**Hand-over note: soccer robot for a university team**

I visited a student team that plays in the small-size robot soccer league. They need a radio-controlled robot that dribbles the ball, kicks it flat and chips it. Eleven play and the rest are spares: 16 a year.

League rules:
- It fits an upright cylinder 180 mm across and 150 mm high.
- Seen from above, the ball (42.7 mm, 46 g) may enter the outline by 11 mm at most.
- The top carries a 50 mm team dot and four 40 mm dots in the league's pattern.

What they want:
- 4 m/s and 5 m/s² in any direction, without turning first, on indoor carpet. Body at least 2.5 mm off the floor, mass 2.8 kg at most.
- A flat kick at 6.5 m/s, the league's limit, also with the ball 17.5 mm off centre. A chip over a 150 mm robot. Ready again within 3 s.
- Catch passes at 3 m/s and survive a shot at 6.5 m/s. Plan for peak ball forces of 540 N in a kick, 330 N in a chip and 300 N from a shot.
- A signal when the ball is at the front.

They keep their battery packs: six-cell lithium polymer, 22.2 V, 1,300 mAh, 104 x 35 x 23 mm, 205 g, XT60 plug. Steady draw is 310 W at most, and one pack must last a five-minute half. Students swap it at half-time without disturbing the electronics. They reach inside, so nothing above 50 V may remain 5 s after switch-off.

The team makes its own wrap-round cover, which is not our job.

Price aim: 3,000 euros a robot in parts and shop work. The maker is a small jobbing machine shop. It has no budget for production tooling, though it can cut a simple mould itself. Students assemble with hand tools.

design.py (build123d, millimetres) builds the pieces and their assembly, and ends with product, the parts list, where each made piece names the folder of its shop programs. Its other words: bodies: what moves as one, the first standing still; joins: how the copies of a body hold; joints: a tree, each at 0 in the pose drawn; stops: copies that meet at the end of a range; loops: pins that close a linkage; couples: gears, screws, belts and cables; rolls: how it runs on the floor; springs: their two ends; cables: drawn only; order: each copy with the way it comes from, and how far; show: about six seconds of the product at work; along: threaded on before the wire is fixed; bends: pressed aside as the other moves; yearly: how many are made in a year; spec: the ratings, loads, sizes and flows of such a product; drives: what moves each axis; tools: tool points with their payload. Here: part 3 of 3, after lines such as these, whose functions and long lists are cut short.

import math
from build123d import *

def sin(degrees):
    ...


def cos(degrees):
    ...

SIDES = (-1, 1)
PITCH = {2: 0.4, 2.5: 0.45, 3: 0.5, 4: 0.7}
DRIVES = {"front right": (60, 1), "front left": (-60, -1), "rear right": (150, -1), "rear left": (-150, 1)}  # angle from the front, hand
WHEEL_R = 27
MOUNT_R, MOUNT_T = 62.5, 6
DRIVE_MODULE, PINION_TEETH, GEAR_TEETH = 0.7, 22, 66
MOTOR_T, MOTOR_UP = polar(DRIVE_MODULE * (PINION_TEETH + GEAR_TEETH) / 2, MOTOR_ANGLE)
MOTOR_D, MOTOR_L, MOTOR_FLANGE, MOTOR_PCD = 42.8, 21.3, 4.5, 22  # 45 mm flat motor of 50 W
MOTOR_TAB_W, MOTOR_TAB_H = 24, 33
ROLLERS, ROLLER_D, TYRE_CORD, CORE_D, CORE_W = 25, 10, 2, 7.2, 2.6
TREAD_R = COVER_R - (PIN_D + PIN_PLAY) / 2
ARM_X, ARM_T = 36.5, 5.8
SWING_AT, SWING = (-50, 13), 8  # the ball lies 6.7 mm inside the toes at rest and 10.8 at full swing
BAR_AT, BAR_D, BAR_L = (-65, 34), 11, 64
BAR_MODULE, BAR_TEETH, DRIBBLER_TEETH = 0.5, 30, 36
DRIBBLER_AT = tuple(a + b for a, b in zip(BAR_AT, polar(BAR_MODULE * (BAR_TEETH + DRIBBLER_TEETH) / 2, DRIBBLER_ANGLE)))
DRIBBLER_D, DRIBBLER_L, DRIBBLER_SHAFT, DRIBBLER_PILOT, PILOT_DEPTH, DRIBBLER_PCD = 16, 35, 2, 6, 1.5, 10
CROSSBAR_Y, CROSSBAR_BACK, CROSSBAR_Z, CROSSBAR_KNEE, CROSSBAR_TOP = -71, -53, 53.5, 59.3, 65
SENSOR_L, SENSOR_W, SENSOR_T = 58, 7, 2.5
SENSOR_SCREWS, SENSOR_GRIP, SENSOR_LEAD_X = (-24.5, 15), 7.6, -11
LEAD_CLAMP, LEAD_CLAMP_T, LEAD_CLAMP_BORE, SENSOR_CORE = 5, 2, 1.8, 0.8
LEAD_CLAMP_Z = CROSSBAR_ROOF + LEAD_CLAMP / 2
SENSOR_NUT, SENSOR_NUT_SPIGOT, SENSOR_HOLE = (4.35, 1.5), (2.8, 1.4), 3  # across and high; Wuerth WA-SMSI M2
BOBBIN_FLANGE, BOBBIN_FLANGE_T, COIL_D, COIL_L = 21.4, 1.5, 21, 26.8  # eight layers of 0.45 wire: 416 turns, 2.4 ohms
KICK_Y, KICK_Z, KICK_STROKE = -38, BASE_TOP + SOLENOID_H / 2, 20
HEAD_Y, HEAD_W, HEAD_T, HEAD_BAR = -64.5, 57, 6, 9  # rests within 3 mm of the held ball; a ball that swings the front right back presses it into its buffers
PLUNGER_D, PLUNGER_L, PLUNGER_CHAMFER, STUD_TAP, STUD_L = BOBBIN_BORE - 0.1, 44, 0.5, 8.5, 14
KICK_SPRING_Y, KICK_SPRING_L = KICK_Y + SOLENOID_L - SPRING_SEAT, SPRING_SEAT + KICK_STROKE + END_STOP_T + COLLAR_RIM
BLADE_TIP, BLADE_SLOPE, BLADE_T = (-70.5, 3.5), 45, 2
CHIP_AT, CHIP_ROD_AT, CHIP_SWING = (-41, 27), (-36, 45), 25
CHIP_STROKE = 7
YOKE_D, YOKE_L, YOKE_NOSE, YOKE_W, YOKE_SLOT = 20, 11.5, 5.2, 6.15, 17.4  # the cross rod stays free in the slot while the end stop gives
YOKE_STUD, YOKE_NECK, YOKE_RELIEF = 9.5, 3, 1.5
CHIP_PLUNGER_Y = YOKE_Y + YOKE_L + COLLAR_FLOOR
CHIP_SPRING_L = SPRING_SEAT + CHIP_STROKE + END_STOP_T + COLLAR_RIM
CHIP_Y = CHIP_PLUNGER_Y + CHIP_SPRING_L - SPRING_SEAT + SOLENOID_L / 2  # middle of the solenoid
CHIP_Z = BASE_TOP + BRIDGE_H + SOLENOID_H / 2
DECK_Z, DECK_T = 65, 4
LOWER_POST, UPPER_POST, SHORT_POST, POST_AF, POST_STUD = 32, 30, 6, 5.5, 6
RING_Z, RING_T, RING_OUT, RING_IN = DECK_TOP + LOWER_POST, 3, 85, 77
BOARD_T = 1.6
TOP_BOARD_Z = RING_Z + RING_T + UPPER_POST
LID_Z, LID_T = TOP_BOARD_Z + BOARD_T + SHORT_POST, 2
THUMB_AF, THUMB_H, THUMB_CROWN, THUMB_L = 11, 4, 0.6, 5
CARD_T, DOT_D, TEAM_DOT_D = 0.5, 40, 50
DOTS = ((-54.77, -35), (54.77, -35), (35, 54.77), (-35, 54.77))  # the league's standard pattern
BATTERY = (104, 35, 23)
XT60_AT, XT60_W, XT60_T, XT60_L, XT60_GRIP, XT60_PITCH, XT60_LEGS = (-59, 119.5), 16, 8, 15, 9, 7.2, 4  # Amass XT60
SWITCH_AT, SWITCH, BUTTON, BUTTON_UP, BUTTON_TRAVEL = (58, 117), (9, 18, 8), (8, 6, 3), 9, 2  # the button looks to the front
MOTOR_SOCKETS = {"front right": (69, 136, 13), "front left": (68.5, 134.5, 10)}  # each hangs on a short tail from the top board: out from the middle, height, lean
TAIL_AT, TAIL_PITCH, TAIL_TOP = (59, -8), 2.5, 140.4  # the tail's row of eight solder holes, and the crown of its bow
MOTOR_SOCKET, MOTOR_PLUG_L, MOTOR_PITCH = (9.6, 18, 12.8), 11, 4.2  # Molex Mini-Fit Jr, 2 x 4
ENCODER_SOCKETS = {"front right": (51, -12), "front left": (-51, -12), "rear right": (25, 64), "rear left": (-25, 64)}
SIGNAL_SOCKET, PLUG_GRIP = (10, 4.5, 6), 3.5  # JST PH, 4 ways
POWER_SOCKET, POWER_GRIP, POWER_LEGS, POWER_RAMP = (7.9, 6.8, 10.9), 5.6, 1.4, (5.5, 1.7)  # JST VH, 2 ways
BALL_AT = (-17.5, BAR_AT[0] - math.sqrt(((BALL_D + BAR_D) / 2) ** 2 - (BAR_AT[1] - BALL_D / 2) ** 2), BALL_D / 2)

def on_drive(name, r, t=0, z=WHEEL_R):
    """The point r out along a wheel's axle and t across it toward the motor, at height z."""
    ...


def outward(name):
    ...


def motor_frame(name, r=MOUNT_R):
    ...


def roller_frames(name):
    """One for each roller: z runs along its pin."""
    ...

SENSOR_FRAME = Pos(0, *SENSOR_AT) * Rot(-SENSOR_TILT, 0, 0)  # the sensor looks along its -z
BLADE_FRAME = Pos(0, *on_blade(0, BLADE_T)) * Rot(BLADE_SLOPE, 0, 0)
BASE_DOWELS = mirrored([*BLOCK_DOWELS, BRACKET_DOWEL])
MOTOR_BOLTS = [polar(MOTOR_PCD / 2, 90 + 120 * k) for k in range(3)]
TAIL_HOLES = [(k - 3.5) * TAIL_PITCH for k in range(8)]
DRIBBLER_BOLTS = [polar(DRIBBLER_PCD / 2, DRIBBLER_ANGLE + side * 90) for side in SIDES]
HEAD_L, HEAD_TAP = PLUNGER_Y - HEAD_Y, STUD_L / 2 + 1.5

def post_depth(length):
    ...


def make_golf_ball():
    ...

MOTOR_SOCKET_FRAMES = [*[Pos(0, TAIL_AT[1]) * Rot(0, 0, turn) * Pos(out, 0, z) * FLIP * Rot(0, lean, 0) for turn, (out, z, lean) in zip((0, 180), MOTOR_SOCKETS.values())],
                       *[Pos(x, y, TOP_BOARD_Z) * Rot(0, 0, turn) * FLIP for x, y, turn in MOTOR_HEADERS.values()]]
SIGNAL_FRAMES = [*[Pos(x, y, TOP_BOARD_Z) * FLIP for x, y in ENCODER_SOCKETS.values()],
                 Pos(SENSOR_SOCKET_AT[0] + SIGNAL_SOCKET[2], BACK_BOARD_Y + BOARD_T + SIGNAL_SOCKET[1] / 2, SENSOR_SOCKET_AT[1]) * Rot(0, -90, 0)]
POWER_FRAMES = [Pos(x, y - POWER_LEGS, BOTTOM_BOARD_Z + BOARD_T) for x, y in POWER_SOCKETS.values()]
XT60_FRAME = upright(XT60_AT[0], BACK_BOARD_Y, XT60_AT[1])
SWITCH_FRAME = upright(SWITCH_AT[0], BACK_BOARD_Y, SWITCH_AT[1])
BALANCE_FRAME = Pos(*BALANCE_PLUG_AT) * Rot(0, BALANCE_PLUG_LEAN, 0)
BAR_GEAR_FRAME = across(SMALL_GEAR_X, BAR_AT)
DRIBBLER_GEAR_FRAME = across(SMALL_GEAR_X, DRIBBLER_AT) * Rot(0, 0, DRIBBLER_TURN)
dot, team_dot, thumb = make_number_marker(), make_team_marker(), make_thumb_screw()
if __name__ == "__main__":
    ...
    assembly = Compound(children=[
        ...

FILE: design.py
        *[Pos(x, y, LID_Z + LID_T) * dot for x, y in DOTS[:3]],  # Green marker
        Pos(*DOTS[3], LID_Z + LID_T) * dot,  # Pink marker-1
        Pos(0, 0, LID_Z + LID_T) * team_dot,  # Yellow marker-1
        Pos(0, 0, LID_Z + LID_T + CARD_T) * team_dot,  # Blue marker-1
        Pos(*BALL_AT) * make_golf_ball(),  # Golf ball-1
    ])


# The product

def copies(name, *numbers):
    return [f"{name}-{n}" for n in numbers]


def share(name, k, each):
    """The k-th wheel's copies of a piece that each wheel has `each` of."""
    return copies(name, *range(k * each + 1, (k + 1) * each + 1))


def point(place, x=0, y=0, z=0):
    return [round(v, 3) for v in (place * Pos(x, y, z)).position]


def heading(place, x=0, y=0, z=1):
    return [round(v, 5) for v in (place * Pos(x, y, z)).position - place.position]


def thread(d, start, end, male=False):
    return {"male": male, "d": d, "pitch": PITCH[d], "from": list(start), "to": list(end)}


def made(folder, material, finish, **more):
    return {"folder": folder, "material": material, "finish": finish, **more}


def bought(name, finish, material, grams, **more):
    return {"bought": name, "finish": finish, "material": material, "grams": grams, **more}


def standoff(length, stud):
    depth = post_depth(length)
    foot = thread(3, (0, 0, 0), (0, 0, -stud), True) if stud else thread(3, (0, 0, 0), (0, 0, depth))
    name = f"brass pillar M3, {length} long, with a {stud} mm stud" if stud else f"brass pillar M3, {length} long, tapped both ends"
    return bought(name + ", 5.5 across flats", "brass", "brass", round(0.19 * length + 0.05 * stud, 1), threads=[foot, thread(3, (0, 0, length), (0, 0, length - depth))])


def put(names, way, travel=40, **more):
    return {"put": [names] if isinstance(names, str) else list(names), "from": list(way), "travel": travel, **more}


def against(way):
    return [-v for v in way]


ALUMINIUM, HARD_ALUMINIUM, ALLOY_STEEL, ACETAL, BRASS = "aluminium 6061-T6", "aluminium 7075-T6", "alloy steel 42CrMo4", "acetal (POM)", "brass C360"
MILD_STEEL, FREE_STEEL, LAMINATE = "mild steel S235", "free-cutting steel 11SMnPb30", "phenolic laminate"
BLACK, WHITE, AMBER = "#1d2024 plastic", "#e4e2e0 plastic", "#d9983c plastic"
MOTOR = "flat brushless motor 45 mm, 24 V, 50 W, 5240 rpm, 0.096 N m, with Hall sensors and 1024-line encoder"
DRIBBLER = "brushed DC motor 16 x 35, 24 V, 10 W, 9000 rpm, 0.012 N m"
MAIN_SWITCH = "latching push switch for a board, 30 V 0.1 A"
ABOVE, BELOW, FRONT, REAR, LEFT, RIGHT = (0, 0, 1), (0, 0, -1), (0, -1, 0), (0, 1, 0), (-1, 0, 0), (1, 0, 0)
MOUNTS = {name: f"Motor mount {'A' if DRIVES[name][1] > 0 else 'B'}-{k // 2 + 1}" for k, name in enumerate(DRIVES)}
MOTOR_CONNECTORS = list(zip(["Black motor plug-1", *copies("Motor plug", 1, 2, 3)], [*copies("Motor socket", 1, 2), *copies("Motor header", 1, 2)]))
DRIVE_RATIO = GEAR_TEETH / PINION_TEETH
BAR_RATIO = BAR_TEETH / DRIBBLER_TEETH
VOLTS = 22.2
SPEED = 6 * VOLTS / 24  # degrees a second on the battery, for each rpm at 24 V

PIECES = {
    "Base plate": made("base_plate", ALUMINIUM, "aluminium"),
    "Motor mount A": made("motor_mount_a", ALUMINIUM, "aluminium"),
    "Motor mount B": made("motor_mount_b", ALUMINIUM, "aluminium"),
    "Stub axle": made("stub_axle", "stainless steel 303", "stainless steel"),
    "Wheel gear": made("wheel_gear", BRASS, "brass"),
    "Pinion": made("pinion", BRASS, "brass"),
    "Wheel hub": made("wheel_hub", ACETAL, BLACK),
    "Wheel cover": made("wheel_cover", ACETAL, BLACK),
    "Roller core": made("roller_core", ACETAL, BLACK),
    "Left pivot block": made("left_pivot_block", ALUMINIUM, "aluminium"),
    "Right pivot block": made("right_pivot_block", ALUMINIUM, "aluminium"),
    "Left swing bracket": made("left_swing_bracket", ALUMINIUM, "aluminium"),
    "Right swing bracket": made("right_swing_bracket", ALUMINIUM, "aluminium"),
    "Damper": made("damper", "foam", "#2b2b2e foam"),
    "Left arm": made("left_arm", ACETAL, WHITE),
    "Right arm": made("right_arm", ACETAL, WHITE),
    "Crossbar": made("crossbar", "PETG", "#3a4254 plastic"),
    "Dribbler shaft": made("dribbler_shaft", ALLOY_STEEL, "steel"),
    "Dribbler sleeve": made("dribbler_sleeve", "silicone", "#a39c96 plastic"),
    "Bar gear": made("bar_gear", BRASS, "brass"),
    "Dribbler motor gear": made("dribbler_motor_gear", BRASS, "brass"),
    "Spring collar": made("spring_collar", HARD_ALUMINIUM, "aluminium"),
    "Kick head": made("kick_head", HARD_ALUMINIUM, "aluminium", threads=[thread(4, (0, HEAD_L, 0), (0, HEAD_L - HEAD_TAP, 0))]),
    "Kick guide": made("kick_guide", ACETAL, WHITE),
    "Buffer": made("buffer", "rubber NR", "black rubber"),
    "End stop": made("end_stop", "rubber NBR", "black rubber"),
    "Solenoid frame": made("solenoid_frame", MILD_STEEL, "zinc steel"),
    "Solenoid bobbin": made("solenoid_bobbin", LAMINATE, "#6b4428 plastic"),
    "Solenoid plunger": made("solenoid_plunger", FREE_STEEL, "steel", threads=[thread(4, (0, 0, 0), (0, 0, STUD_TAP)), thread(4, (0, 0, PLUNGER_L), (0, 0, PLUNGER_L - STUD_TAP))]),
    "Pole piece": made("pole_piece", FREE_STEEL, "steel"),
    "Kick spring": made("kick_spring", "spring steel", "steel"),
    "Solenoid bridge": made("solenoid_bridge", "aluminium 5052-H32", "aluminium"),
    "Chip yoke": made("chip_yoke", "stainless steel 303", "stainless steel", threads=[thread(4, (0, 0, YOKE_L + YOKE_RELIEF), (0, 0, YOKE_L + YOKE_STUD), True)]),
    "Chip spring": made("chip_spring", "spring steel", "steel"),
    "Chip lever": made("chip_lever", HARD_ALUMINIUM, "aluminium"),
    "Cross rod": made("cross_rod", ALLOY_STEEL, "steel"),
    "Chip blade": made("chip_blade", "stainless steel 420", "stainless steel"),
    "Lower deck": made("lower_deck", ACETAL, WHITE),
    "Upper deck": made("upper_deck", ACETAL, WHITE),
    "Battery holder": made("battery_holder", "PA12", BLACK),
    "Battery pad": made("battery_pad", "foam", "#2b2b2e foam"),
    "Front plate": made("front_plate", "ABS", "#2b3238 plastic"),
    "Face inlay": made("face_inlay", "ABS", "#aab2be plastic"),
    "Lid": made("lid", "ABS", "#2a272c plastic"),
    "Green marker": made("number_marker", "card", "#7fe69a card"),
    "Pink marker": made("number_marker", "card", "#f26fb8 card"),
    "Yellow marker": made("team_marker", "card", "#d8d23c card"),
    "Blue marker": made("team_marker", "card", "#5fb4ee card"),
    "Bottom board": made("bottom_board", "FR4", "#1d5a3c plastic"),
    "Top board": made("top_board", "FR4", "#1d5a3c plastic"),
    "Back board": made("back_board", "FR4", "#1d5a3c plastic"),
    "Ball sensor": made("ball_sensor", "FR4", BLACK),
    "Lead clamp": made("lead_clamp", "rubber NBR", "black rubber"),

    "Motor stator": bought(MOTOR, "aluminium", "steel", 62, threads=[thread(3, (x, y, 0), (x, y, -MOTOR_FLANGE)) for x, y in MOTOR_BOLTS]),
    "Motor encoder board": bought(MOTOR, "#24583e plastic", "FR4", 8),
    "Motor rotor": bought(MOTOR, "blackened steel", "steel", 50),
    "Dribbler motor": bought(DRIBBLER, "steel", "steel", 25, threads=[thread(2, (u, v, 0), (u, v, 3)) for u, v in DRIBBLER_BOLTS]),
    "Dribbler motor terminals": bought(DRIBBLER, BLACK, "PA6", 1),
    "Dribbler motor rotor": bought(DRIBBLER, "steel", "steel", 14),
    "Solenoid coil": bought("enamelled copper wire 0.45, grade 2, 22 m, wound to a solenoid coil of 416 turns, 2.4 ohm, under polyimide tape", "copper", "copper", 33),
    "Sensor nut": bought("solder nut M2 for a board, 1.5 high, Wuerth WA-SMSI 9774015243", "zinc steel", "tinned steel", 0.2, threads=[thread(2, (0, 0, SENSOR_NUT_SPIGOT[1]), (0, 0, -SENSOR_NUT[1]))]),
    "Battery": bought("lithium polymer pack 6S, 22.2 V, 1300 mAh, 45 C, with balance lead", "#c8452e plastic", "lithium polymer", 205),
    "Capacitor": bought("snap-in electrolytic capacitor 2200 uF 250 V, 35 x 50", "#20242e plastic", "aluminium", 70),
    "Fuse": bought("fuse for a board, 15 A 32 V", "#b8a04e plastic", "ceramic", 0.5),
    "Main switch": bought(MAIN_SWITCH, BLACK, "PA6", 2),
    "Main switch button": bought(MAIN_SWITCH, "#8d9a96 plastic", "PA6", 0.3),
    "Battery socket": bought("XT60 socket for a board, right-angle, 30 A", AMBER, "PA6", 4),
    "Battery plug": bought("XT60 cable plug, 30 A", AMBER, "PA6", 3.5),
    "Balance plug": bought("balance plug, 7 ways, on the battery's lead", "#ccd2de plastic", "PA6", 1.5),
    "Board header": bought("right-angle pin header 2 x 10, pitch 2.54, 3 A a pin", BLACK, "PBT-GF30", 1.4),
    "Board socket": bought("pin socket 2 x 10, pitch 2.54, 3 A a pin", BLACK, "PBT-GF30", 1.6),
    "Motor socket": bought("free-hanging cable socket 2 x 4, pitch 4.2, 9 A", "#7d8a80 plastic", "PA6", 2.5),
    "Motor header": bought("Mini-Fit Jr header 2 x 4, 9 A", "#b4b89e plastic", "PA6", 2.5),
    "Black motor plug": bought("Mini-Fit Jr latching plug 2 x 4, 9 A, black", BLACK, "PA6", 3),
    "Motor plug": bought("Mini-Fit Jr latching plug 2 x 4, 9 A", "#b9b59a plastic", "PA6", 3),
    "Signal socket": bought("JST PH header, 4 ways, 2 A", WHITE, "PA6", 0.2),
    "Sensor socket": bought("JST PH side-entry header S4B-PH-SM4-TB, 4 ways, 2 A", WHITE, "PA6", 0.4),
    "Signal plug": bought("JST PH plug, 4 ways, 2 A", WHITE, "PA6", 0.3),
    "Power socket": bought("JST VH header, 2 ways, 250 V 10 A", WHITE, "PA6", 0.6),
    "Power plug": bought("JST VH plug, 2 ways, 250 V 10 A", WHITE, "PA6", 0.8),
    "Wheel bearing inner ring": {"bought": "BEARING 685"},
    "Wheel bearing outer ring": {"bought": "BEARING 685"},
    "Bar bearing inner ring": {"bought": "BEARING 623"},
    "Bar bearing outer ring": {"bought": "BEARING 623"},
    "Roller tyre": {"bought": "ORING 6x2", "material": "rubber NBR", "finish": "black rubber"},
    "Roller pin": {"bought": "ISO2338 2x5"},
    "Base dowel": {"bought": "ISO2338 3x8"},
    "Swing pin": {"bought": "ISO2338 5x10"},
    "Chip pin": bought("hardened dowel pin 5 m6 x 16, steel, ISO 8734", "ground steel", "hardened steel, 60 HRC", 2.5),
    **{name: {"bought": "ISO7089 M3"} for name in ("Axle washer", "Upper deck washer", "Back board washer")},
    "Crossbar insert": {"bought": "INSERT M2x4"},
    **{name: {"bought": "INSERT M3x4"} for name in ("Holder insert", "Deck insert")},
    **{name: {"bought": "ISO10642 M3x10"} for name in ("Mount screw", "Motor screw", "Deck screw", "Block screw", "Bracket screw")},
    **{name: {"bought": "ISO7380 M3x6"} for name in ("Axle screw", "Bridge screw", "Solenoid screw", "Back board screw")},
    "Bottom board screw": {"bought": "ISO7380 M3x5"},
    "Base screw": {"bought": "ISO10642 M3x8"},
    "Guide screw": {"bought": "ISO10642 M3x12"},
    "Wheel screw": {"bought": "ISO10642 M2.5x14", "finish": "stainless steel"},
    "Crossbar screw": {"bought": "ISO10642 M2x10"},
    "Dribbler motor screw": {"bought": "ISO10642 M2x8"},
    "Sensor screw": {"bought": "ISO4762 M2x10", "finish": "stainless steel"},
    "Set screw": {"bought": "ISO4026 M2x3"},
    "Blade screw": {"bought": "ISO7380 M2.5x6", "finish": "stainless steel"},
    "Collar screw": {"bought": "ISO7380 M4x10"},
    "Kick stud": {"bought": "ISO4026 M4x14"},
    "Post screw": {"bought": "ISO7380 M3x10"},
    **{name: {"bought": "ISO7380 M3x8"} for name in ("Upper deck screw", "Holder screw")},
    "Front plate screw": {"bought": "ISO7045 M3x8", "finish": "zinc steel"},
    "Shell screw": {"bought": "ISO7045 M4x4", "material": "PA6", "finish": WHITE},
    "Thumb screw": bought("thumb screw M3 x 5, six-sided plastic head 11 across flats, 5.3 high with its collar", "#34343c plastic", "steel", 1.2, threads=[thread(3, (0, 0, 0), (0, 0, -THUMB_L), True)]),
    "Lower post": standoff(LOWER_POST, 0),
    "Upper post": standoff(UPPER_POST, POST_STUD),
    "Board post": standoff(SHORT_POST, DECK_T),
    "Lid post": standoff(SHORT_POST, POST_STUD),
    "Golf ball": bought("golf ball 42.7", "#f58a42 plastic", "HDPE", 46, prop=True),
}

BODIES = {
    "chassis": ["Base plate-1"],
    "front assembly": ["Left arm-1", "Right arm-1", "Crossbar-1", "Ball sensor-1", "Dribbler motor-1", "Dribbler motor terminals-1", *copies("Crossbar insert", 1, 2, 3, 4), *copies("Crossbar screw", 1, 2, 3, 4),
                       "Lead clamp-1", *copies("Sensor nut", 1, 2), *copies("Sensor screw", 1, 2), *copies("Bar bearing outer ring", 1, 2), *copies("Dribbler motor screw", 1, 2)],
    "dribbler bar": ["Dribbler shaft-1", "Dribbler sleeve-1", "Bar gear-1", "Set screw-1", *copies("Bar bearing inner ring", 1, 2)],
    "dribbler rotor": ["Dribbler motor rotor-1", "Dribbler motor gear-1", "Set screw-2"],
    "kicker": ["Solenoid plunger-1", "Spring collar-1", "Collar screw-1", "Kick stud-1", "Kick head-1"],
    "chip plunger": ["Solenoid plunger-2", "Chip yoke-1", "Spring collar-2", "Chip spring-1"],
    "chipper": ["Chip blade-1", "Cross rod-1", *copies("Chip lever", 1, 2), *copies("Blade screw", 1, 2, 3, 4)],
    "switch button": ["Main switch button-1"],
    "ball": ["Golf ball-1"],
}

# Threads in metal, the stud and set screws among them, are set in medium threadlocker, but for the thumb and front plate screws; not listed as joins
JOINS = [
    ["Dribbler sleeve-1", "Dribbler shaft-1", "overmould"], ["Face inlay-1", "Front plate-1", "glue"], ["Battery pad-1", "Battery holder-1", "glue"], ["Pole piece-1", "Solenoid frame-2", "glue"],
    # The markers are stuck on with removable tape: the team's colour is changed for each match, and each robot has its own pattern of green and pink
    *[[marker, "Lid-1", "glue"] for marker in (*copies("Green marker", 1, 2, 3), "Pink marker-1", "Yellow marker-1")], ["Blue marker-1", "Yellow marker-1", "glue"],
    *[join for k, side in ((1, "Left"), (2, "Right")) for join in (
        [f"Damper-{k}", f"{side} swing bracket-1", "glue"], [f"Swing pin-{k}", f"{side} swing bracket-1", "press"],
        [f"Buffer-{k}", f"{side} pivot block-1", "glue"], [f"Chip pin-{k}", f"{side} pivot block-1", "press"], [f"End stop-{k}", f"Solenoid frame-{k}", "glue"])],
    # Each wound bobbin is set in its frame in epoxy, centred by a stepped mandrel through both bores
    *[join for k in (1, 2) for join in ([f"Solenoid coil-{k}", f"Solenoid bobbin-{k}", "linked"], [f"Solenoid bobbin-{k}", f"Solenoid frame-{k}", "glue"])],
    *[[pin, "Base plate-1", "press"] for pin in share("Base dowel", 0, len(BASE_DOWELS))],
    # The knurled inserts are melted in
    *[[insert, "Lower deck-1", "press"] for insert in share("Deck insert", 0, 6)],
    *[[insert, "Crossbar-1", "press"] for insert in share("Crossbar insert", 0, 4)],
    *[[insert, "Battery holder-1", "press"] for insert in share("Holder insert", 0, 8)],
    *[[f"Bar bearing outer ring-{k}", arm, "press"] for k, arm in ((1, "Left arm-1"), (2, "Right arm-1"))],
    *[[f"Bar bearing inner ring-{k}", "Dribbler shaft-1", "press"] for k in (1, 2)],
    ["Capacitor-1", "Bottom board-1", "glue"],  # a bead of epoxy round the can's foot, laid after soldering, keeps collisions off its two pins
    *[[part, "Bottom board-1", "solder"] for part in ("Capacitor-1", "Board header-1", *share("Power socket", 0, 3))],
    *[[part, "Top board-1", "solder"] for part in ("Board header-2", *copies("Motor header", 1, 2), *share("Signal socket", 0, 4))],
    *[[part, "Back board-1", "solder"] for part in ("Battery socket-1", "Fuse-1", "Main switch-1", "Sensor socket-1", *copies("Board socket", 1, 2))],
    *[[nut, "Ball sensor-1", "solder"] for nut in copies("Sensor nut", 1, 2)], ["Lead clamp-1", "Crossbar-1", "glue"],
    # Plugs hold by their sprung contacts and latches, and come out by hand
    *[[f"{kind} plug-{k}", f"{kind} socket-{k}", "press"] for kind, count in (("Battery", 1), ("Signal", 4), ("Power", 3)) for k in range(1, count + 1)],
    ["Signal plug-5", "Sensor socket-1", "press"],
    *[[plug, socket, "snap"] for plug, socket in MOTOR_CONNECTORS],
]

JOINTS = [
    {"name": "front swing", "type": "hinge", "on": "chassis", "moves": "front assembly", "at": [0, *SWING_AT], "axis": LEFT, "range": [0, SWING], "holds_by": "load"},  # the ball swings it, and the dampers bring it back
    {"name": "dribbler", "type": "hinge", "on": "front assembly", "moves": "dribbler bar", "at": [0, *BAR_AT], "axis": RIGHT},
    {"name": "dribbler motor", "type": "hinge", "on": "front assembly", "moves": "dribbler rotor", "at": [-ARM_X, *DRIBBLER_AT], "axis": RIGHT},
    {"name": "kick", "type": "slide", "on": "chassis", "moves": "kicker", "at": [0, KICK_Y, KICK_Z], "axis": FRONT, "range": [0, KICK_STROKE]},
    {"name": "chip", "type": "slide", "on": "chassis", "moves": "chip plunger", "at": [0, CHIP_Y, CHIP_Z], "axis": REAR, "range": [0, CHIP_STROKE]},
    {"name": "chip blade", "type": "hinge", "on": "chassis", "moves": "chipper", "at": [0, *CHIP_AT], "axis": LEFT, "range": [0, CHIP_SWING]},
    {"name": "main switch", "type": "slide", "on": "chassis", "moves": "switch button", "at": point(SWITCH_FRAME, y=BUTTON_UP, z=SWITCH[2]), "axis": REAR, "range": [0, BUTTON_TRAVEL], "holds_by": ["Main switch-1", "Main switch button-1"]},
    {"name": "ball", "type": "slide", "on": "chassis", "moves": "ball", "at": BALL_AT, "axis": FRONT, "range": [0, 150], "loose": True},
]
COUPLES = [{"follows": "dribbler motor", "drive": "dribbler", "ratio": -BAR_RATIO, "between": ["Dribbler motor gear-1", "Bar gear-1"]}]
MOTORS = [
    {"joint": "dribbler", "by": ["Dribbler motor-1", "Dribbler motor rotor-1"], "rated": 0.009, "peak": 0.011, "speed": round(9000 * SPEED / BAR_RATIO)},
    # Pulses of a few milliseconds from the capacitor; rated is the mean force of a pulse: 2 J for a kick of 6.5 m/s, 0.8 J for a chip at 45 degrees
    {"joint": "kick", "by": ["Solenoid coil-1", "Solenoid plunger-1"], "rated": 90, "peak": 130, "speed": 6500},
    {"joint": "chip", "by": ["Solenoid coil-2", "Solenoid plunger-2"], "rated": 120, "peak": 200, "speed": 2500},
]
ORDER = [{"put": ["Base plate-1"]}]
DRIVE_UNITS = []

for k, name in enumerate(DRIVES):
    n, out, wheel = k + 1, outward(name), f"{name} wheel"
    inner, outer = share("Wheel bearing inner ring", k, 2), share("Wheel bearing outer ring", k, 2)
    cores, tyres, pins = (share(f"Roller {part}", k, ROLLERS) for part in ("core", "tyre", "pin"))
    BODIES[wheel] = [f"Wheel hub-{n}", f"Wheel cover-{n}", f"Wheel gear-{n}", *outer, *share("Wheel screw", k, 3)]
    BODIES[f"{name} rotor"] = [f"Motor rotor-{n}", f"Pinion-{n}"]
    JOINS += [[f"Pinion-{n}", f"Motor rotor-{n}", "glue"], *[[ring, f"Wheel hub-{n}", "press"] for ring in outer]]  # the pinion sits on the flat in retaining compound, and comes off warm
    JOINTS += [{"name": wheel, "type": "hinge", "on": "chassis", "moves": wheel, "at": on_drive(name, TREAD_R), "axis": out},
               {"name": f"{name} motor", "type": "hinge", "on": "chassis", "moves": f"{name} rotor", "at": point(motor_frame(name)), "axis": out}]
    COUPLES.append({"follows": f"{name} motor", "drive": wheel, "ratio": -DRIVE_RATIO, "between": [f"Pinion-{n}", f"Wheel gear-{n}"]})
    MOTORS.append({"joint": wheel, "by": [f"Motor stator-{n}", f"Motor rotor-{n}"], "rated": 0.26, "peak": 0.44, "speed": round(5240 * SPEED / DRIVE_RATIO)})
    rollers = [f"{name} roller {j + 1}" for j in range(ROLLERS)]
    for roller, place, core_copy, tyre_copy, pin_copy in zip(rollers, roller_frames(name), cores, tyres, pins):
        BODIES[roller] = [core_copy, tyre_copy, pin_copy]
        JOINS += [[tyre_copy, core_copy, "press"], [pin_copy, core_copy, "press"]]
        JOINTS.append({"name": roller, "type": "hinge", "on": wheel, "moves": roller, "at": point(place), "axis": heading(place)})
        ORDER.append({"group": roller, "steps": [{"put": [core_copy]}, put(tyre_copy, heading(place), 6), put(pin_copy, heading(place), 8)]})
    ORDER += [
        {"group": wheel, "steps": [
            {"put": [f"Wheel hub-{n}"]}, put([inner[1], outer[1]], out), put([inner[0], outer[0]], against(out)), put([f"@{roller}" for roller in rollers], out),
            put(f"Wheel cover-{n}", out), put(f"Wheel gear-{n}", against(out)), put(share("Wheel screw", k, 3), out)]},
        {"group": f"{name} drive", "steps": [
            {"put": [MOUNTS[name]]}, put(f"Stub axle-{n}", out), put(f"Axle washer-{2 * n - 1}", against(out)), put(f"Axle screw-{2 * n - 1}", against(out)),
            put([f"Motor stator-{n}", f"Motor encoder board-{n}", f"Motor rotor-{n}"], against(out)), put(share("Motor screw", k, 3), out), put(f"Pinion-{n}", out),
            put(f"@{wheel}", out), put(f"Axle washer-{2 * n}", out), put(f"Axle screw-{2 * n}", out)]}]
    DRIVE_UNITS += [put(f"@{name} drive", out, 60), put(share("Mount screw", k, 2), BELOW)]


def plug_way(header):
    """A rear motor's plug comes out of its header in the built robot, and then goes over the upper deck."""
    return [heading(header, z=MOTOR_SOCKET[2] - 1.3), heading(header, 0, math.copysign(20, header.position.X), 0), [0, 0, 6.5], heading(header, 45, 0, 0)]


BLADE_UP = heading(BLADE_FRAME)
ORDER += [
    # Kicker and chipper
    put(share("Base dowel", 0, len(BASE_DOWELS)), ABOVE),
    *[group for k in (1, 2) for group in (
        {"group": f"coil {k}", "steps": [{"put": [f"Solenoid bobbin-{k}"]}, {"put": [f"Solenoid coil-{k}"], "in_place": "wound"}]},
        {"group": f"solenoid {k}", "steps": [{"put": [f"Solenoid frame-{k}"]}, put(f"@coil {k}", ABOVE)]})],
    put("@solenoid 1", ABOVE), put(share("Base screw", 0, 4), BELOW), put("End stop-1", REAR), put("Kick guide-1", ABOVE), put(copies("Guide screw", 1, 2), BELOW),
    *[{"group": f"{side} block", "steps": [{"put": [f"{side} pivot block-1"]}, put(f"Chip pin-{k}", out), put(f"Buffer-{k}", FRONT), put(f"Chip lever-{k}", out)]} for k, side, out in ((1, "Left", LEFT), (2, "Right", RIGHT))],
    {"group": "chip plunger", "steps": [{"put": ["Chip yoke-1"]}, put("Spring collar-2", REAR), put("Solenoid plunger-2", REAR), put("Chip spring-1", REAR, 60)]},
    {"group": "chipper", "steps": [{"put": ["Cross rod-1"]}, put("@chip plunger", RIGHT, 50), put("@Left block", LEFT), put("@Right block", RIGHT)]},
    put("@chipper", ABOVE, 60), put(share("Block screw", 0, 4), BELOW), put("Chip blade-1", BLADE_UP), put(share("Blade screw", 0, 4), BLADE_UP),
    {"group": "kick head", "steps": [{"put": ["Kick head-1"]}, put("Kick stud-1", REAR)]},
    put("@kick head", FRONT, 90),
    {"group": "kick plunger", "steps": [{"put": ["Solenoid plunger-1"]}, put("Kick spring-1", REAR), put("Spring collar-1", REAR), put("Collar screw-1", REAR)]},
    put("@kick plunger", REAR, 100),
    {"group": "chip solenoid", "steps": [{"put": ["Solenoid bridge-1"]}, put("@solenoid 2", ABOVE), put(share("Solenoid screw", 0, 4), BELOW), put("Pole piece-1", REAR), put("End stop-2", FRONT)]},
    put("@chip solenoid", REAR, 120), put(share("Bridge screw", 0, 4), ABOVE),
    *DRIVE_UNITS, put(copies("Shell screw", 1, 2), ABOVE),
    # Front assembly
    {"group": "ball sensor", "steps": [{"put": ["Ball sensor-1"]}, put(copies("Sensor nut", 1, 2), against(heading(SENSOR_FRAME)))]},
    {"group": "crossbar", "steps": [{"put": ["Crossbar-1"]}, put(copies("Crossbar insert", 1, 2), LEFT), put(copies("Crossbar insert", 3, 4), RIGHT),
                                    put("@ball sensor", BELOW), put("Lead clamp-1", BELOW), put(copies("Sensor screw", 1, 2), heading(SENSOR_FRAME))]},
    *[{"group": f"{side} bracket", "steps": [{"put": [f"{side} swing bracket-1"]}, put(f"Swing pin-{k}", inward), put(f"Damper-{k}", FRONT)]} for k, side, inward in ((1, "Left", RIGHT), (2, "Right", LEFT))],
    {"group": "bar", "steps": [{"put": ["Dribbler shaft-1"]}, put("Dribbler sleeve-1", RIGHT, 90)]},  # the sleeve is cast round the shaft, and they leave the mould as one
    {"group": "right arm", "steps": [{"put": ["Right arm-1"]}, put(["Bar bearing inner ring-2", "Bar bearing outer ring-2"], LEFT)]},
    {"group": "front", "steps": [
        {"put": ["Left arm-1"]}, put(["Bar bearing inner ring-1", "Bar bearing outer ring-1"], RIGHT), put(["Dribbler motor-1", "Dribbler motor terminals-1", "Dribbler motor rotor-1"], RIGHT),
        put(copies("Dribbler motor screw", 1, 2), LEFT), put("@crossbar", ABOVE), put(copies("Crossbar screw", 1, 2), LEFT), put("@bar", RIGHT), put("@right arm", RIGHT), put(copies("Crossbar screw", 3, 4), RIGHT),
        put("Bar gear-1", LEFT), put("Set screw-1", heading(BAR_GEAR_FRAME, 1, 0, 0)), put("Dribbler motor gear-1", LEFT), put("Set screw-2", heading(DRIBBLER_GEAR_FRAME, 1, 0, 0)),
        put("@Left bracket", LEFT), put("@Right bracket", RIGHT)]},
    put("@front", FRONT, 60), put(share("Bracket screw", 0, 4), BELOW),
    # Decks and boards
    {"group": "lower deck", "steps": [{"put": ["Lower deck-1"]}, put(share("Deck insert", 0, 6), ABOVE), put(share("Lower post", 0, 3), ABOVE), put(share("Post screw", 0, 3), BELOW), put(share("Board post", 0, 4), ABOVE)]},
    put("@lower deck", ABOVE), put(share("Deck screw", 0, 8), ABOVE),
    {"group": "bottom board", "steps": [{"put": ["Bottom board-1"]}, put(["Capacitor-1", "Board header-1", *share("Power socket", 0, 3)], ABOVE)]},
    put("@bottom board", ABOVE), put(share("Bottom board screw", 0, 4), ABOVE), put(share("Power plug", 0, 3), ABOVE),
    put("Upper deck-1", ABOVE), put(share("Upper post", 0, 3), ABOVE),
    # The back board is plugged in by itself and in full view, and then screwed to the holder; the top board slides onto it from the rear
    {"group": "back board", "steps": [{"put": ["Back board-1"]}, put(["Battery socket-1", "Fuse-1"], FRONT), put(["Main switch-1", "Main switch button-1"], FRONT), put(["Sensor socket-1", *copies("Board socket", 1, 2)], REAR)]},
    put("@back board", FRONT, 60),
    {"group": "battery holder", "steps": [{"put": ["Battery holder-1"]}, put(copies("Holder insert", 1, 2), FRONT), put(copies("Holder insert", 3, 4), ABOVE), put(copies("Holder insert", 5, 6, 7, 8), REAR),
                                          put("Battery pad-1", FRONT, 50)]},
    put("@battery holder", FRONT, 80), put(copies("Holder screw", 1, 2), ABOVE), put(share("Back board washer", 0, 4), REAR, 10), put(share("Back board screw", 0, 4), REAR, 10),
    put(copies("Upper deck washer", 1, 2), ABOVE), put(copies("Upper deck screw", 1, 2), ABOVE),
    {"group": "top board", "steps": [{"put": ["Top board-1"]}, put(["Board header-2", *copies("Motor header", 1, 2), *share("Signal socket", 0, 4)], BELOW)]},
    {"put": ["@top board"], "path": [[0, 8, 0], [0, 0, 40]]}, put(share("Lid post", 0, 3), ABOVE),
    *[{"put": [f"Signal plug-{k + 1}"], "path": [[0, 0, -33], [x, y, 0]]} for k, (x, y) in enumerate(ENCODER_SOCKETS.values())], put("Signal plug-5", LEFT),
    *[{"put": [plug], "path": plug_way(place)} for (plug, _), place in zip(MOTOR_CONNECTORS[2:], MOTOR_SOCKET_FRAMES[2:])],
    # A front socket is swung out on its tail, takes its plug there, and is pushed back over the upper deck
    *[step for (plug, socket), place, name, out in zip(MOTOR_CONNECTORS, MOTOR_SOCKET_FRAMES, MOTOR_SOCKETS, (RIGHT, LEFT)) for step in (
        {"group": f"{name} connector", "steps": [{"put": [socket]}, put(plug, heading(place), 15)]}, put(f"@{name} connector", out))],
    # Battery, front plate and lid
    {"put": ["Battery plug-1"], "path": [[0, 0, -12], [-45, 0, 0]]}, put("Battery-1", FRONT, 50), put("Balance plug-1", LEFT),
    {"group": "front plate", "steps": [{"put": ["Front plate-1"]}, put("Face inlay-1", FRONT)]},
    put("@front plate", FRONT), put(copies("Front plate screw", 1, 2), FRONT),
    put("Lid-1", ABOVE), put(copies("Thumb screw", 1, 2), ABOVE), put([*copies("Green marker", 1, 2, 3), "Pink marker-1", "Yellow marker-1"], ABOVE), put("Blue marker-1", ABOVE),
    put("Golf ball-1", FRONT),
]


def cable(d, colour, points, start, end, moving=0):
    """A lead through points, leaving along `start` and arriving along `end`; its first `moving` points swing with the front assembly."""
    ways = [start, *[[round(v, 3) for v in (Vector(c) - Vector(b)).normalized() + (Vector(b) - Vector(a)).normalized()] for a, b, c in zip(points, points[1:], points[2:])], end]
    return {"d": d, "finish": f"{colour} plastic", "through": [["front assembly" if k < moving else "chassis", list(p), list(way)] for k, (p, way) in enumerate(zip(points, ways))]}


def shifted(points, dx=0, dy=0, dz=0, side=1):
    return [(side * (x + dx), y + dy, z + dz) for x, y, z in points]


# Supply rails
#   22.2 V, 15 A fused: battery, XT60, fuse and two MOSFETs on the back board, then six header pins a pole to the top and bottom boards.
#     The main switch works those MOSFETs and cuts every drive; the controller also stops the drives when the radio falls silent or the battery runs low.
#     It holds the mean draw over a half to 277 W, and keeps all four wheels from their 4.9 A limit at high speed.
#   5 V, 1 A, and 3.3 V, 0.5 A: regulators on the top board, for encoders, Hall sensors, ball sensor, controller, radio and inertial sensor.
#   12 V, 0.1 A: a regulator each on the top and the bottom board, for the gate drivers.
#   200 V: boost charger with a slow 2 A fuse of its own on the bottom board, into 2200 uF; that fuse also blows if a coil stays switched on.
#     When the supply goes, a dump resistor brings the store under 50 V in about three seconds; a neon lamp and bleed resistors back it up.
# Loads
#   Wheel motors, 2.9 A rated and 4.9 A at the driver's limit: a three-phase driver each on the top board, each phase switched and floated by itself, the current read at a shunt; three phase leads and a Hall lead from its Mini-Fit plug.
#   Encoders: controller's timer inputs; a four-core lead each from a PH plug on the top board.
#   Dribbler motor, 0.5 A rated and 0.64 A at the driver's limit, also when stalled: bridge driver on the bottom board; two leads from a VH plug.
#   Kicker and chipper coils, 80 A at most, for 8 ms: a pulse MOSFET and a diode each on the bottom board; two leads each from a VH plug.
#   Ball sensor, 5 V, 50 mA, read by a converter on the controller's I2C; a four-core lead from a PH plug on the back board.
# The leads are tied to the posts and the upper deck, clear of the rotors; the ties are left out
RED, DARK, YELLOW, BROWN = "#d2452a", "#1c1c20", "#cfb52e", "#6b4a44"
LEAD_X = -BATTERY[0] / 2 - 5
XT60_FOOT = [point(XT60_FRAME, side * XT60_PITCH / 2, -XT60_L - XT60_GRIP, XT60_T / 2) for side in SIDES]
CABLES = [
    cable(3.2, RED, [(LEAD_X, -61, 85.5), (-66, -65, 78), (-70, -68, 66), (-76, -59, 56), (-81, -50, 66), (-76, -42, 78), (-65.5, -33.5, 86.5), XT60_FOOT[0]], (-1, -0.2, -0.4), ABOVE),
    cable(3.2, DARK, [(LEAD_X, -56, 85.5), (-66, -61, 81), (-73, -67, 70), (-77, -59, 60), (-76, -49, 68), (-68, -41, 79), (-58, -33.5, 86.5), XT60_FOOT[1]], (-1, -0.3, -0.2), ABOVE),
    cable(2, DARK, [(LEAD_X, -51, 87.5), (-68, -49, 88), (-79, -47, 86.5), point(BALANCE_FRAME, -1.5)], LEFT, heading(BALANCE_FRAME, z=-1)),
    cable(2, RED, [(LEAD_X, -51, 84.5), (-68, -50, 85), (-78, -47.5, 84), point(BALANCE_FRAME, 1.5)], LEFT, heading(BALANCE_FRAME, z=-1)),
]
MOTOR_LEAD_Z = WHEEL_R + MOTOR_UP + MOTOR_TAB_H
MOTOR_LOOPS = {"front right": (((76, 35, 91), (81, 31, 83), (75, 22, 76.5))), "front left": ((76, 35, 95), (81, 30, 88), (74, 22, 81)),
               "rear right": ((77, 15, 93), (81, 16, 85), (74, 18, 78.5)), "rear left": ((77, 15, 93), (81, 16, 85), (74, 18, 78.5))}  # r, t, z
ENCODER_WAYS = {"front right": [(55.5, -16.5, 117.5), (68, -22, 116), (78.5, -24, 111), (83.5, -25, 102), (78, -25, 93), (66, -20, 91.5), (58.5, -13.5, 88.5)],
                "front left": [(-55, -16, 114), (-67, -21, 103), (-73, -21, 96), (-67, -17, 91), (-59, -13, 89)],
                "rear right": [(29, 57, 110), (40, 42, 95)], "rear left": [(-29, 57, 110), (-40, 42, 95)]}
for k, name in enumerate(DRIVES):
    socket = MOTOR_SOCKET_FRAMES[k]
    plug, side = socket * Pos(-MOTOR_PITCH / 2, 0, MOTOR_SOCKET[2] + MOTOR_PLUG_L), math.copysign(1, socket.position.X)
    leads = ((YELLOW, 4), (RED, 5), (DARK, 6), (BROWN, 7))  # three phases after the five Hall wires, which are drawn as one lead on their ground pin
    for j, (colour, hole) in enumerate(leads[::-1] if name == "rear left" else leads):  # the two rear headers have the same pinout, not a mirrored one
        aside, pin = (j - 1.5) * 3, (j - 1.5) * MOTOR_PITCH * -DRIVES[name][1]
        loop = [on_drive(name, r, t + aside, z) for r, t, z in MOTOR_LOOPS[name]]
        past_ring = (*point(plug, 0, pin, 3)[:2], RING_Z)
        CABLES.append(cable(1.5, colour, [point(plug, 0, pin), past_ring, *loop, on_drive(name, MOUNT_R - 0.5, MOTOR_T + aside, MOTOR_LEAD_Z - 5)], heading(plug), against(outward(name))))
        if name in MOTOR_SOCKETS:  # the tail, soldered through the top board under a bead of neutral silicone
            start, end = point(socket, -MOTOR_PITCH / 2, pin), (side * TAIL_AT[0], TAIL_AT[1] + TAIL_HOLES[hole], TOP_BOARD_Z + BOARD_T)
            CABLES.append(cable(1.4, DARK, [start, ((start[0] + end[0]) / 2, (start[1] + end[1]) / 2, TAIL_TOP), end], against(heading(socket)), BELOW))
    ends = point(SIGNAL_FRAMES[k], z=SIGNAL_SOCKET[2] + PLUG_GRIP), on_drive(name, MOUNT_R - MOTOR_FLANGE - BOARD_T - 2, MOTOR_T, MOTOR_LEAD_Z - 1)
    if name == "front right":  # a ribbon of four cores
        CABLES += [cable(1.2, BROWN, [*shifted(ends[:1], j), *shifted(ENCODER_WAYS[name], 0.6 * j, 0.5 * j, 0.8 * j), *shifted(ends[1:], 0.5 * j, 0.8 * j)], BELOW, BELOW) for j in (-1.5, -0.5, 0.5, 1.5)]
    else:
        CABLES.append(cable(1.8, DARK, [ends[0], *ENCODER_WAYS[name], ends[1]], BELOW, BELOW))
COIL_R = COIL_D / 2
COIL_RISE = [(4, 58.5, 70), (4, 58.5, 84), (6, 56, 97.5), (10.5, 50, 100)]
for j, colour in ((-1, RED), (1, DARK)):
    kick_plug, chip_plug, dribbler_plug = (point(place, 2 * j, 0, POWER_SOCKET[2] + POWER_GRIP) for place in POWER_FRAMES)
    CABLES += [
        cable(1.4, colour, [(COIL_R * cos(50), -24 + 2 * j, KICK_Z + COIL_R * sin(50)), *shifted([(13, -21, 33), (18, -10, 36.5), (17, 18, 36.5), (16, 37, 36.5), (7, 52, 45), (4, 58, 57)], dz=0.9 * j), *shifted(COIL_RISE, 1.2 * j), kick_plug], (cos(50), 0, sin(50)), BELOW),
        cable(1.4, DARK if j < 0 else RED, [(2 * j, CHIP_Y + 12, CHIP_Z + COIL_R), *shifted([(-1, 33, 59), (-3, 46, 59), (-4, 56, 62)], 1.2 * j), *shifted(COIL_RISE, -1.2 * j, side=-1), chip_plug], (0, 0.4, 1), BELOW),
        cable(1.2, colour, [(DRIBBLER_L + 10 - ARM_X, DRIBBLER_AT[0], DRIBBLER_AT[1] + 5 * j), (16, -49, DRIBBLER_AT[1] + 5 * j), *shifted([(21, -38, 54), (22, -25, 58), (22, -19.5, 68), (22, -19, 84), (22, -17.5, 97.5), (22, -10.5, 100)], 1.2 * j), dribbler_plug], RIGHT, BELOW, 2)]
SENSOR_WAY = [(SENSOR_LEAD_X, CROSSBAR_BACK - LEAD_CLAMP_T - 1, LEAD_CLAMP_Z), (SENSOR_LEAD_X, CROSSBAR_BACK + 1, LEAD_CLAMP_Z), (-19, -40, 58.5), (-22, -27, 58), (-22, -19.5, 68), (-23, -19, 83),
              (-35, -20, 94), (-56, -22.5, 96), (-70, -25, 104), (-76, -25, 109.5)]
for j, (colour, u, v) in enumerate(((DARK, -1, 1), (RED, 1, 1), (BROWN, -1, -1), (DARK, 1, -1))):  # pins 1 to 4 of the plug: GND, +5V, SCL, SDA
    way = shifted(SENSOR_WAY, u * SENSOR_CORE / 2, -v * SENSOR_CORE / 2, v * SENSOR_CORE / 2)
    CABLES.append(cable(SENSOR_CORE, colour, [point(SENSOR_FRAME, SENSOR_LEAD_X + u, -v, SENSOR_T + SENSOR_CORE / 2), *way, point(SIGNAL_FRAMES[4], 2 * j - 3, 0, SIGNAL_SOCKET[2] + PLUG_GRIP)], REAR, RIGHT, 3))


product = {
    "name": "Small-size league soccer robot",
    "yearly": 16,  # one team's robots and spares
    "pieces": PIECES,
    "bodies": BODIES,
    "joins": JOINS,
    "joints": JOINTS,
    "couples": COUPLES,
    "drives": MOTORS,
    "loops": [{"between": ["chip plunger", "chipper"], "type": "slot", "at": [0, *CHIP_ROD_AT], "axis": RIGHT, "along": ABOVE}],
    "stops": [
        {"joint": "front swing", "at": 0, "between": ["Left arm-1", "Base plate-1"]},
        {"joint": "front swing", "at": SWING, "between": ["Left arm-1", "Left swing bracket-1"]},
        {"joint": "kick", "at": 0, "between": ["Kick head-1", "Buffer-1"]},
        {"joint": "kick", "at": KICK_STROKE, "between": ["Spring collar-1", "End stop-1"]},
        {"joint": "chip blade", "at": 0, "between": ["Chip lever-1", "Left pivot block-1"]},
        {"joint": "chip", "at": CHIP_STROKE, "between": ["Spring collar-2", "End stop-2"]},
    ],
    "bends": [["Damper-1", "Left arm-1"], ["Damper-2", "Right arm-1"]],
    "springs": [
        {"copy": "Kick spring-1", "from": ["chassis", [0, KICK_SPRING_Y, KICK_Z]], "to": ["kicker", [0, KICK_SPRING_Y + KICK_SPRING_L, KICK_Z]]},
        {"copy": "Chip spring-1", "from": ["chip plunger", [0, CHIP_PLUNGER_Y, CHIP_Z]], "to": ["chassis", [0, CHIP_PLUNGER_Y + CHIP_SPRING_L, CHIP_Z]]},
    ],
    "rolls": {"along": FRONT, "wheels": [[f"{name} wheel", *share("Roller tyre", k, ROLLERS)] for k, name in enumerate(DRIVES)]},
    "cables": CABLES,
    "tools": [{"on": "Kick head-1", "at": [0, HEAD_Y, KICK_Z], "payload_kg": 0.046}],
    "order": ORDER,
    "show": [
        {"move": {"roll": 200, "dribbler": 720}, "seconds": 1.5, "steady": True},
        {"move": {"front swing": SWING, "dribbler": 1080}, "seconds": 0.5},
        {"move": {"front swing": 0, "dribbler": 1440}, "seconds": 0.5},
        {"move": {"kick": KICK_STROKE, "ball": 150}, "seconds": 0.5},
        {"move": {"kick": 0}, "seconds": 0.5},
        {"move": {"roll": 0, "ball": 0, "dribbler": 2160}, "seconds": 1.5},
        {"move": {"chip": CHIP_STROKE, "ball": 120}, "seconds": 0.5},
        {"move": {"chip": 0}, "seconds": 0.5},
    ],
    "spec": {"grams": 2400, "size": [None, None, 150], "volts": VOLTS, "watts": 310,
             "loads": [  # the ball's blows in a kick, a chip and a shot at 6.5 m/s, off centre as it lies; the bar's middle is its weakest place
                 {"on": "Kick head-1", "newtons": 540, "way": REAR, "at": [BALL_AT[0], HEAD_Y, KICK_Z]},
                 {"on": "Chip blade-1", "newtons": 330, "way": against(BLADE_UP), "at": point(BLADE_FRAME, BALL_AT[0], BLADE_T, BLADE_T)},
                 *[{"on": "Dribbler shaft-1", "newtons": 300, "way": REAR, "at": [x, *BAR_AT]} for x in (BALL_AT[0], 0)]]},
}
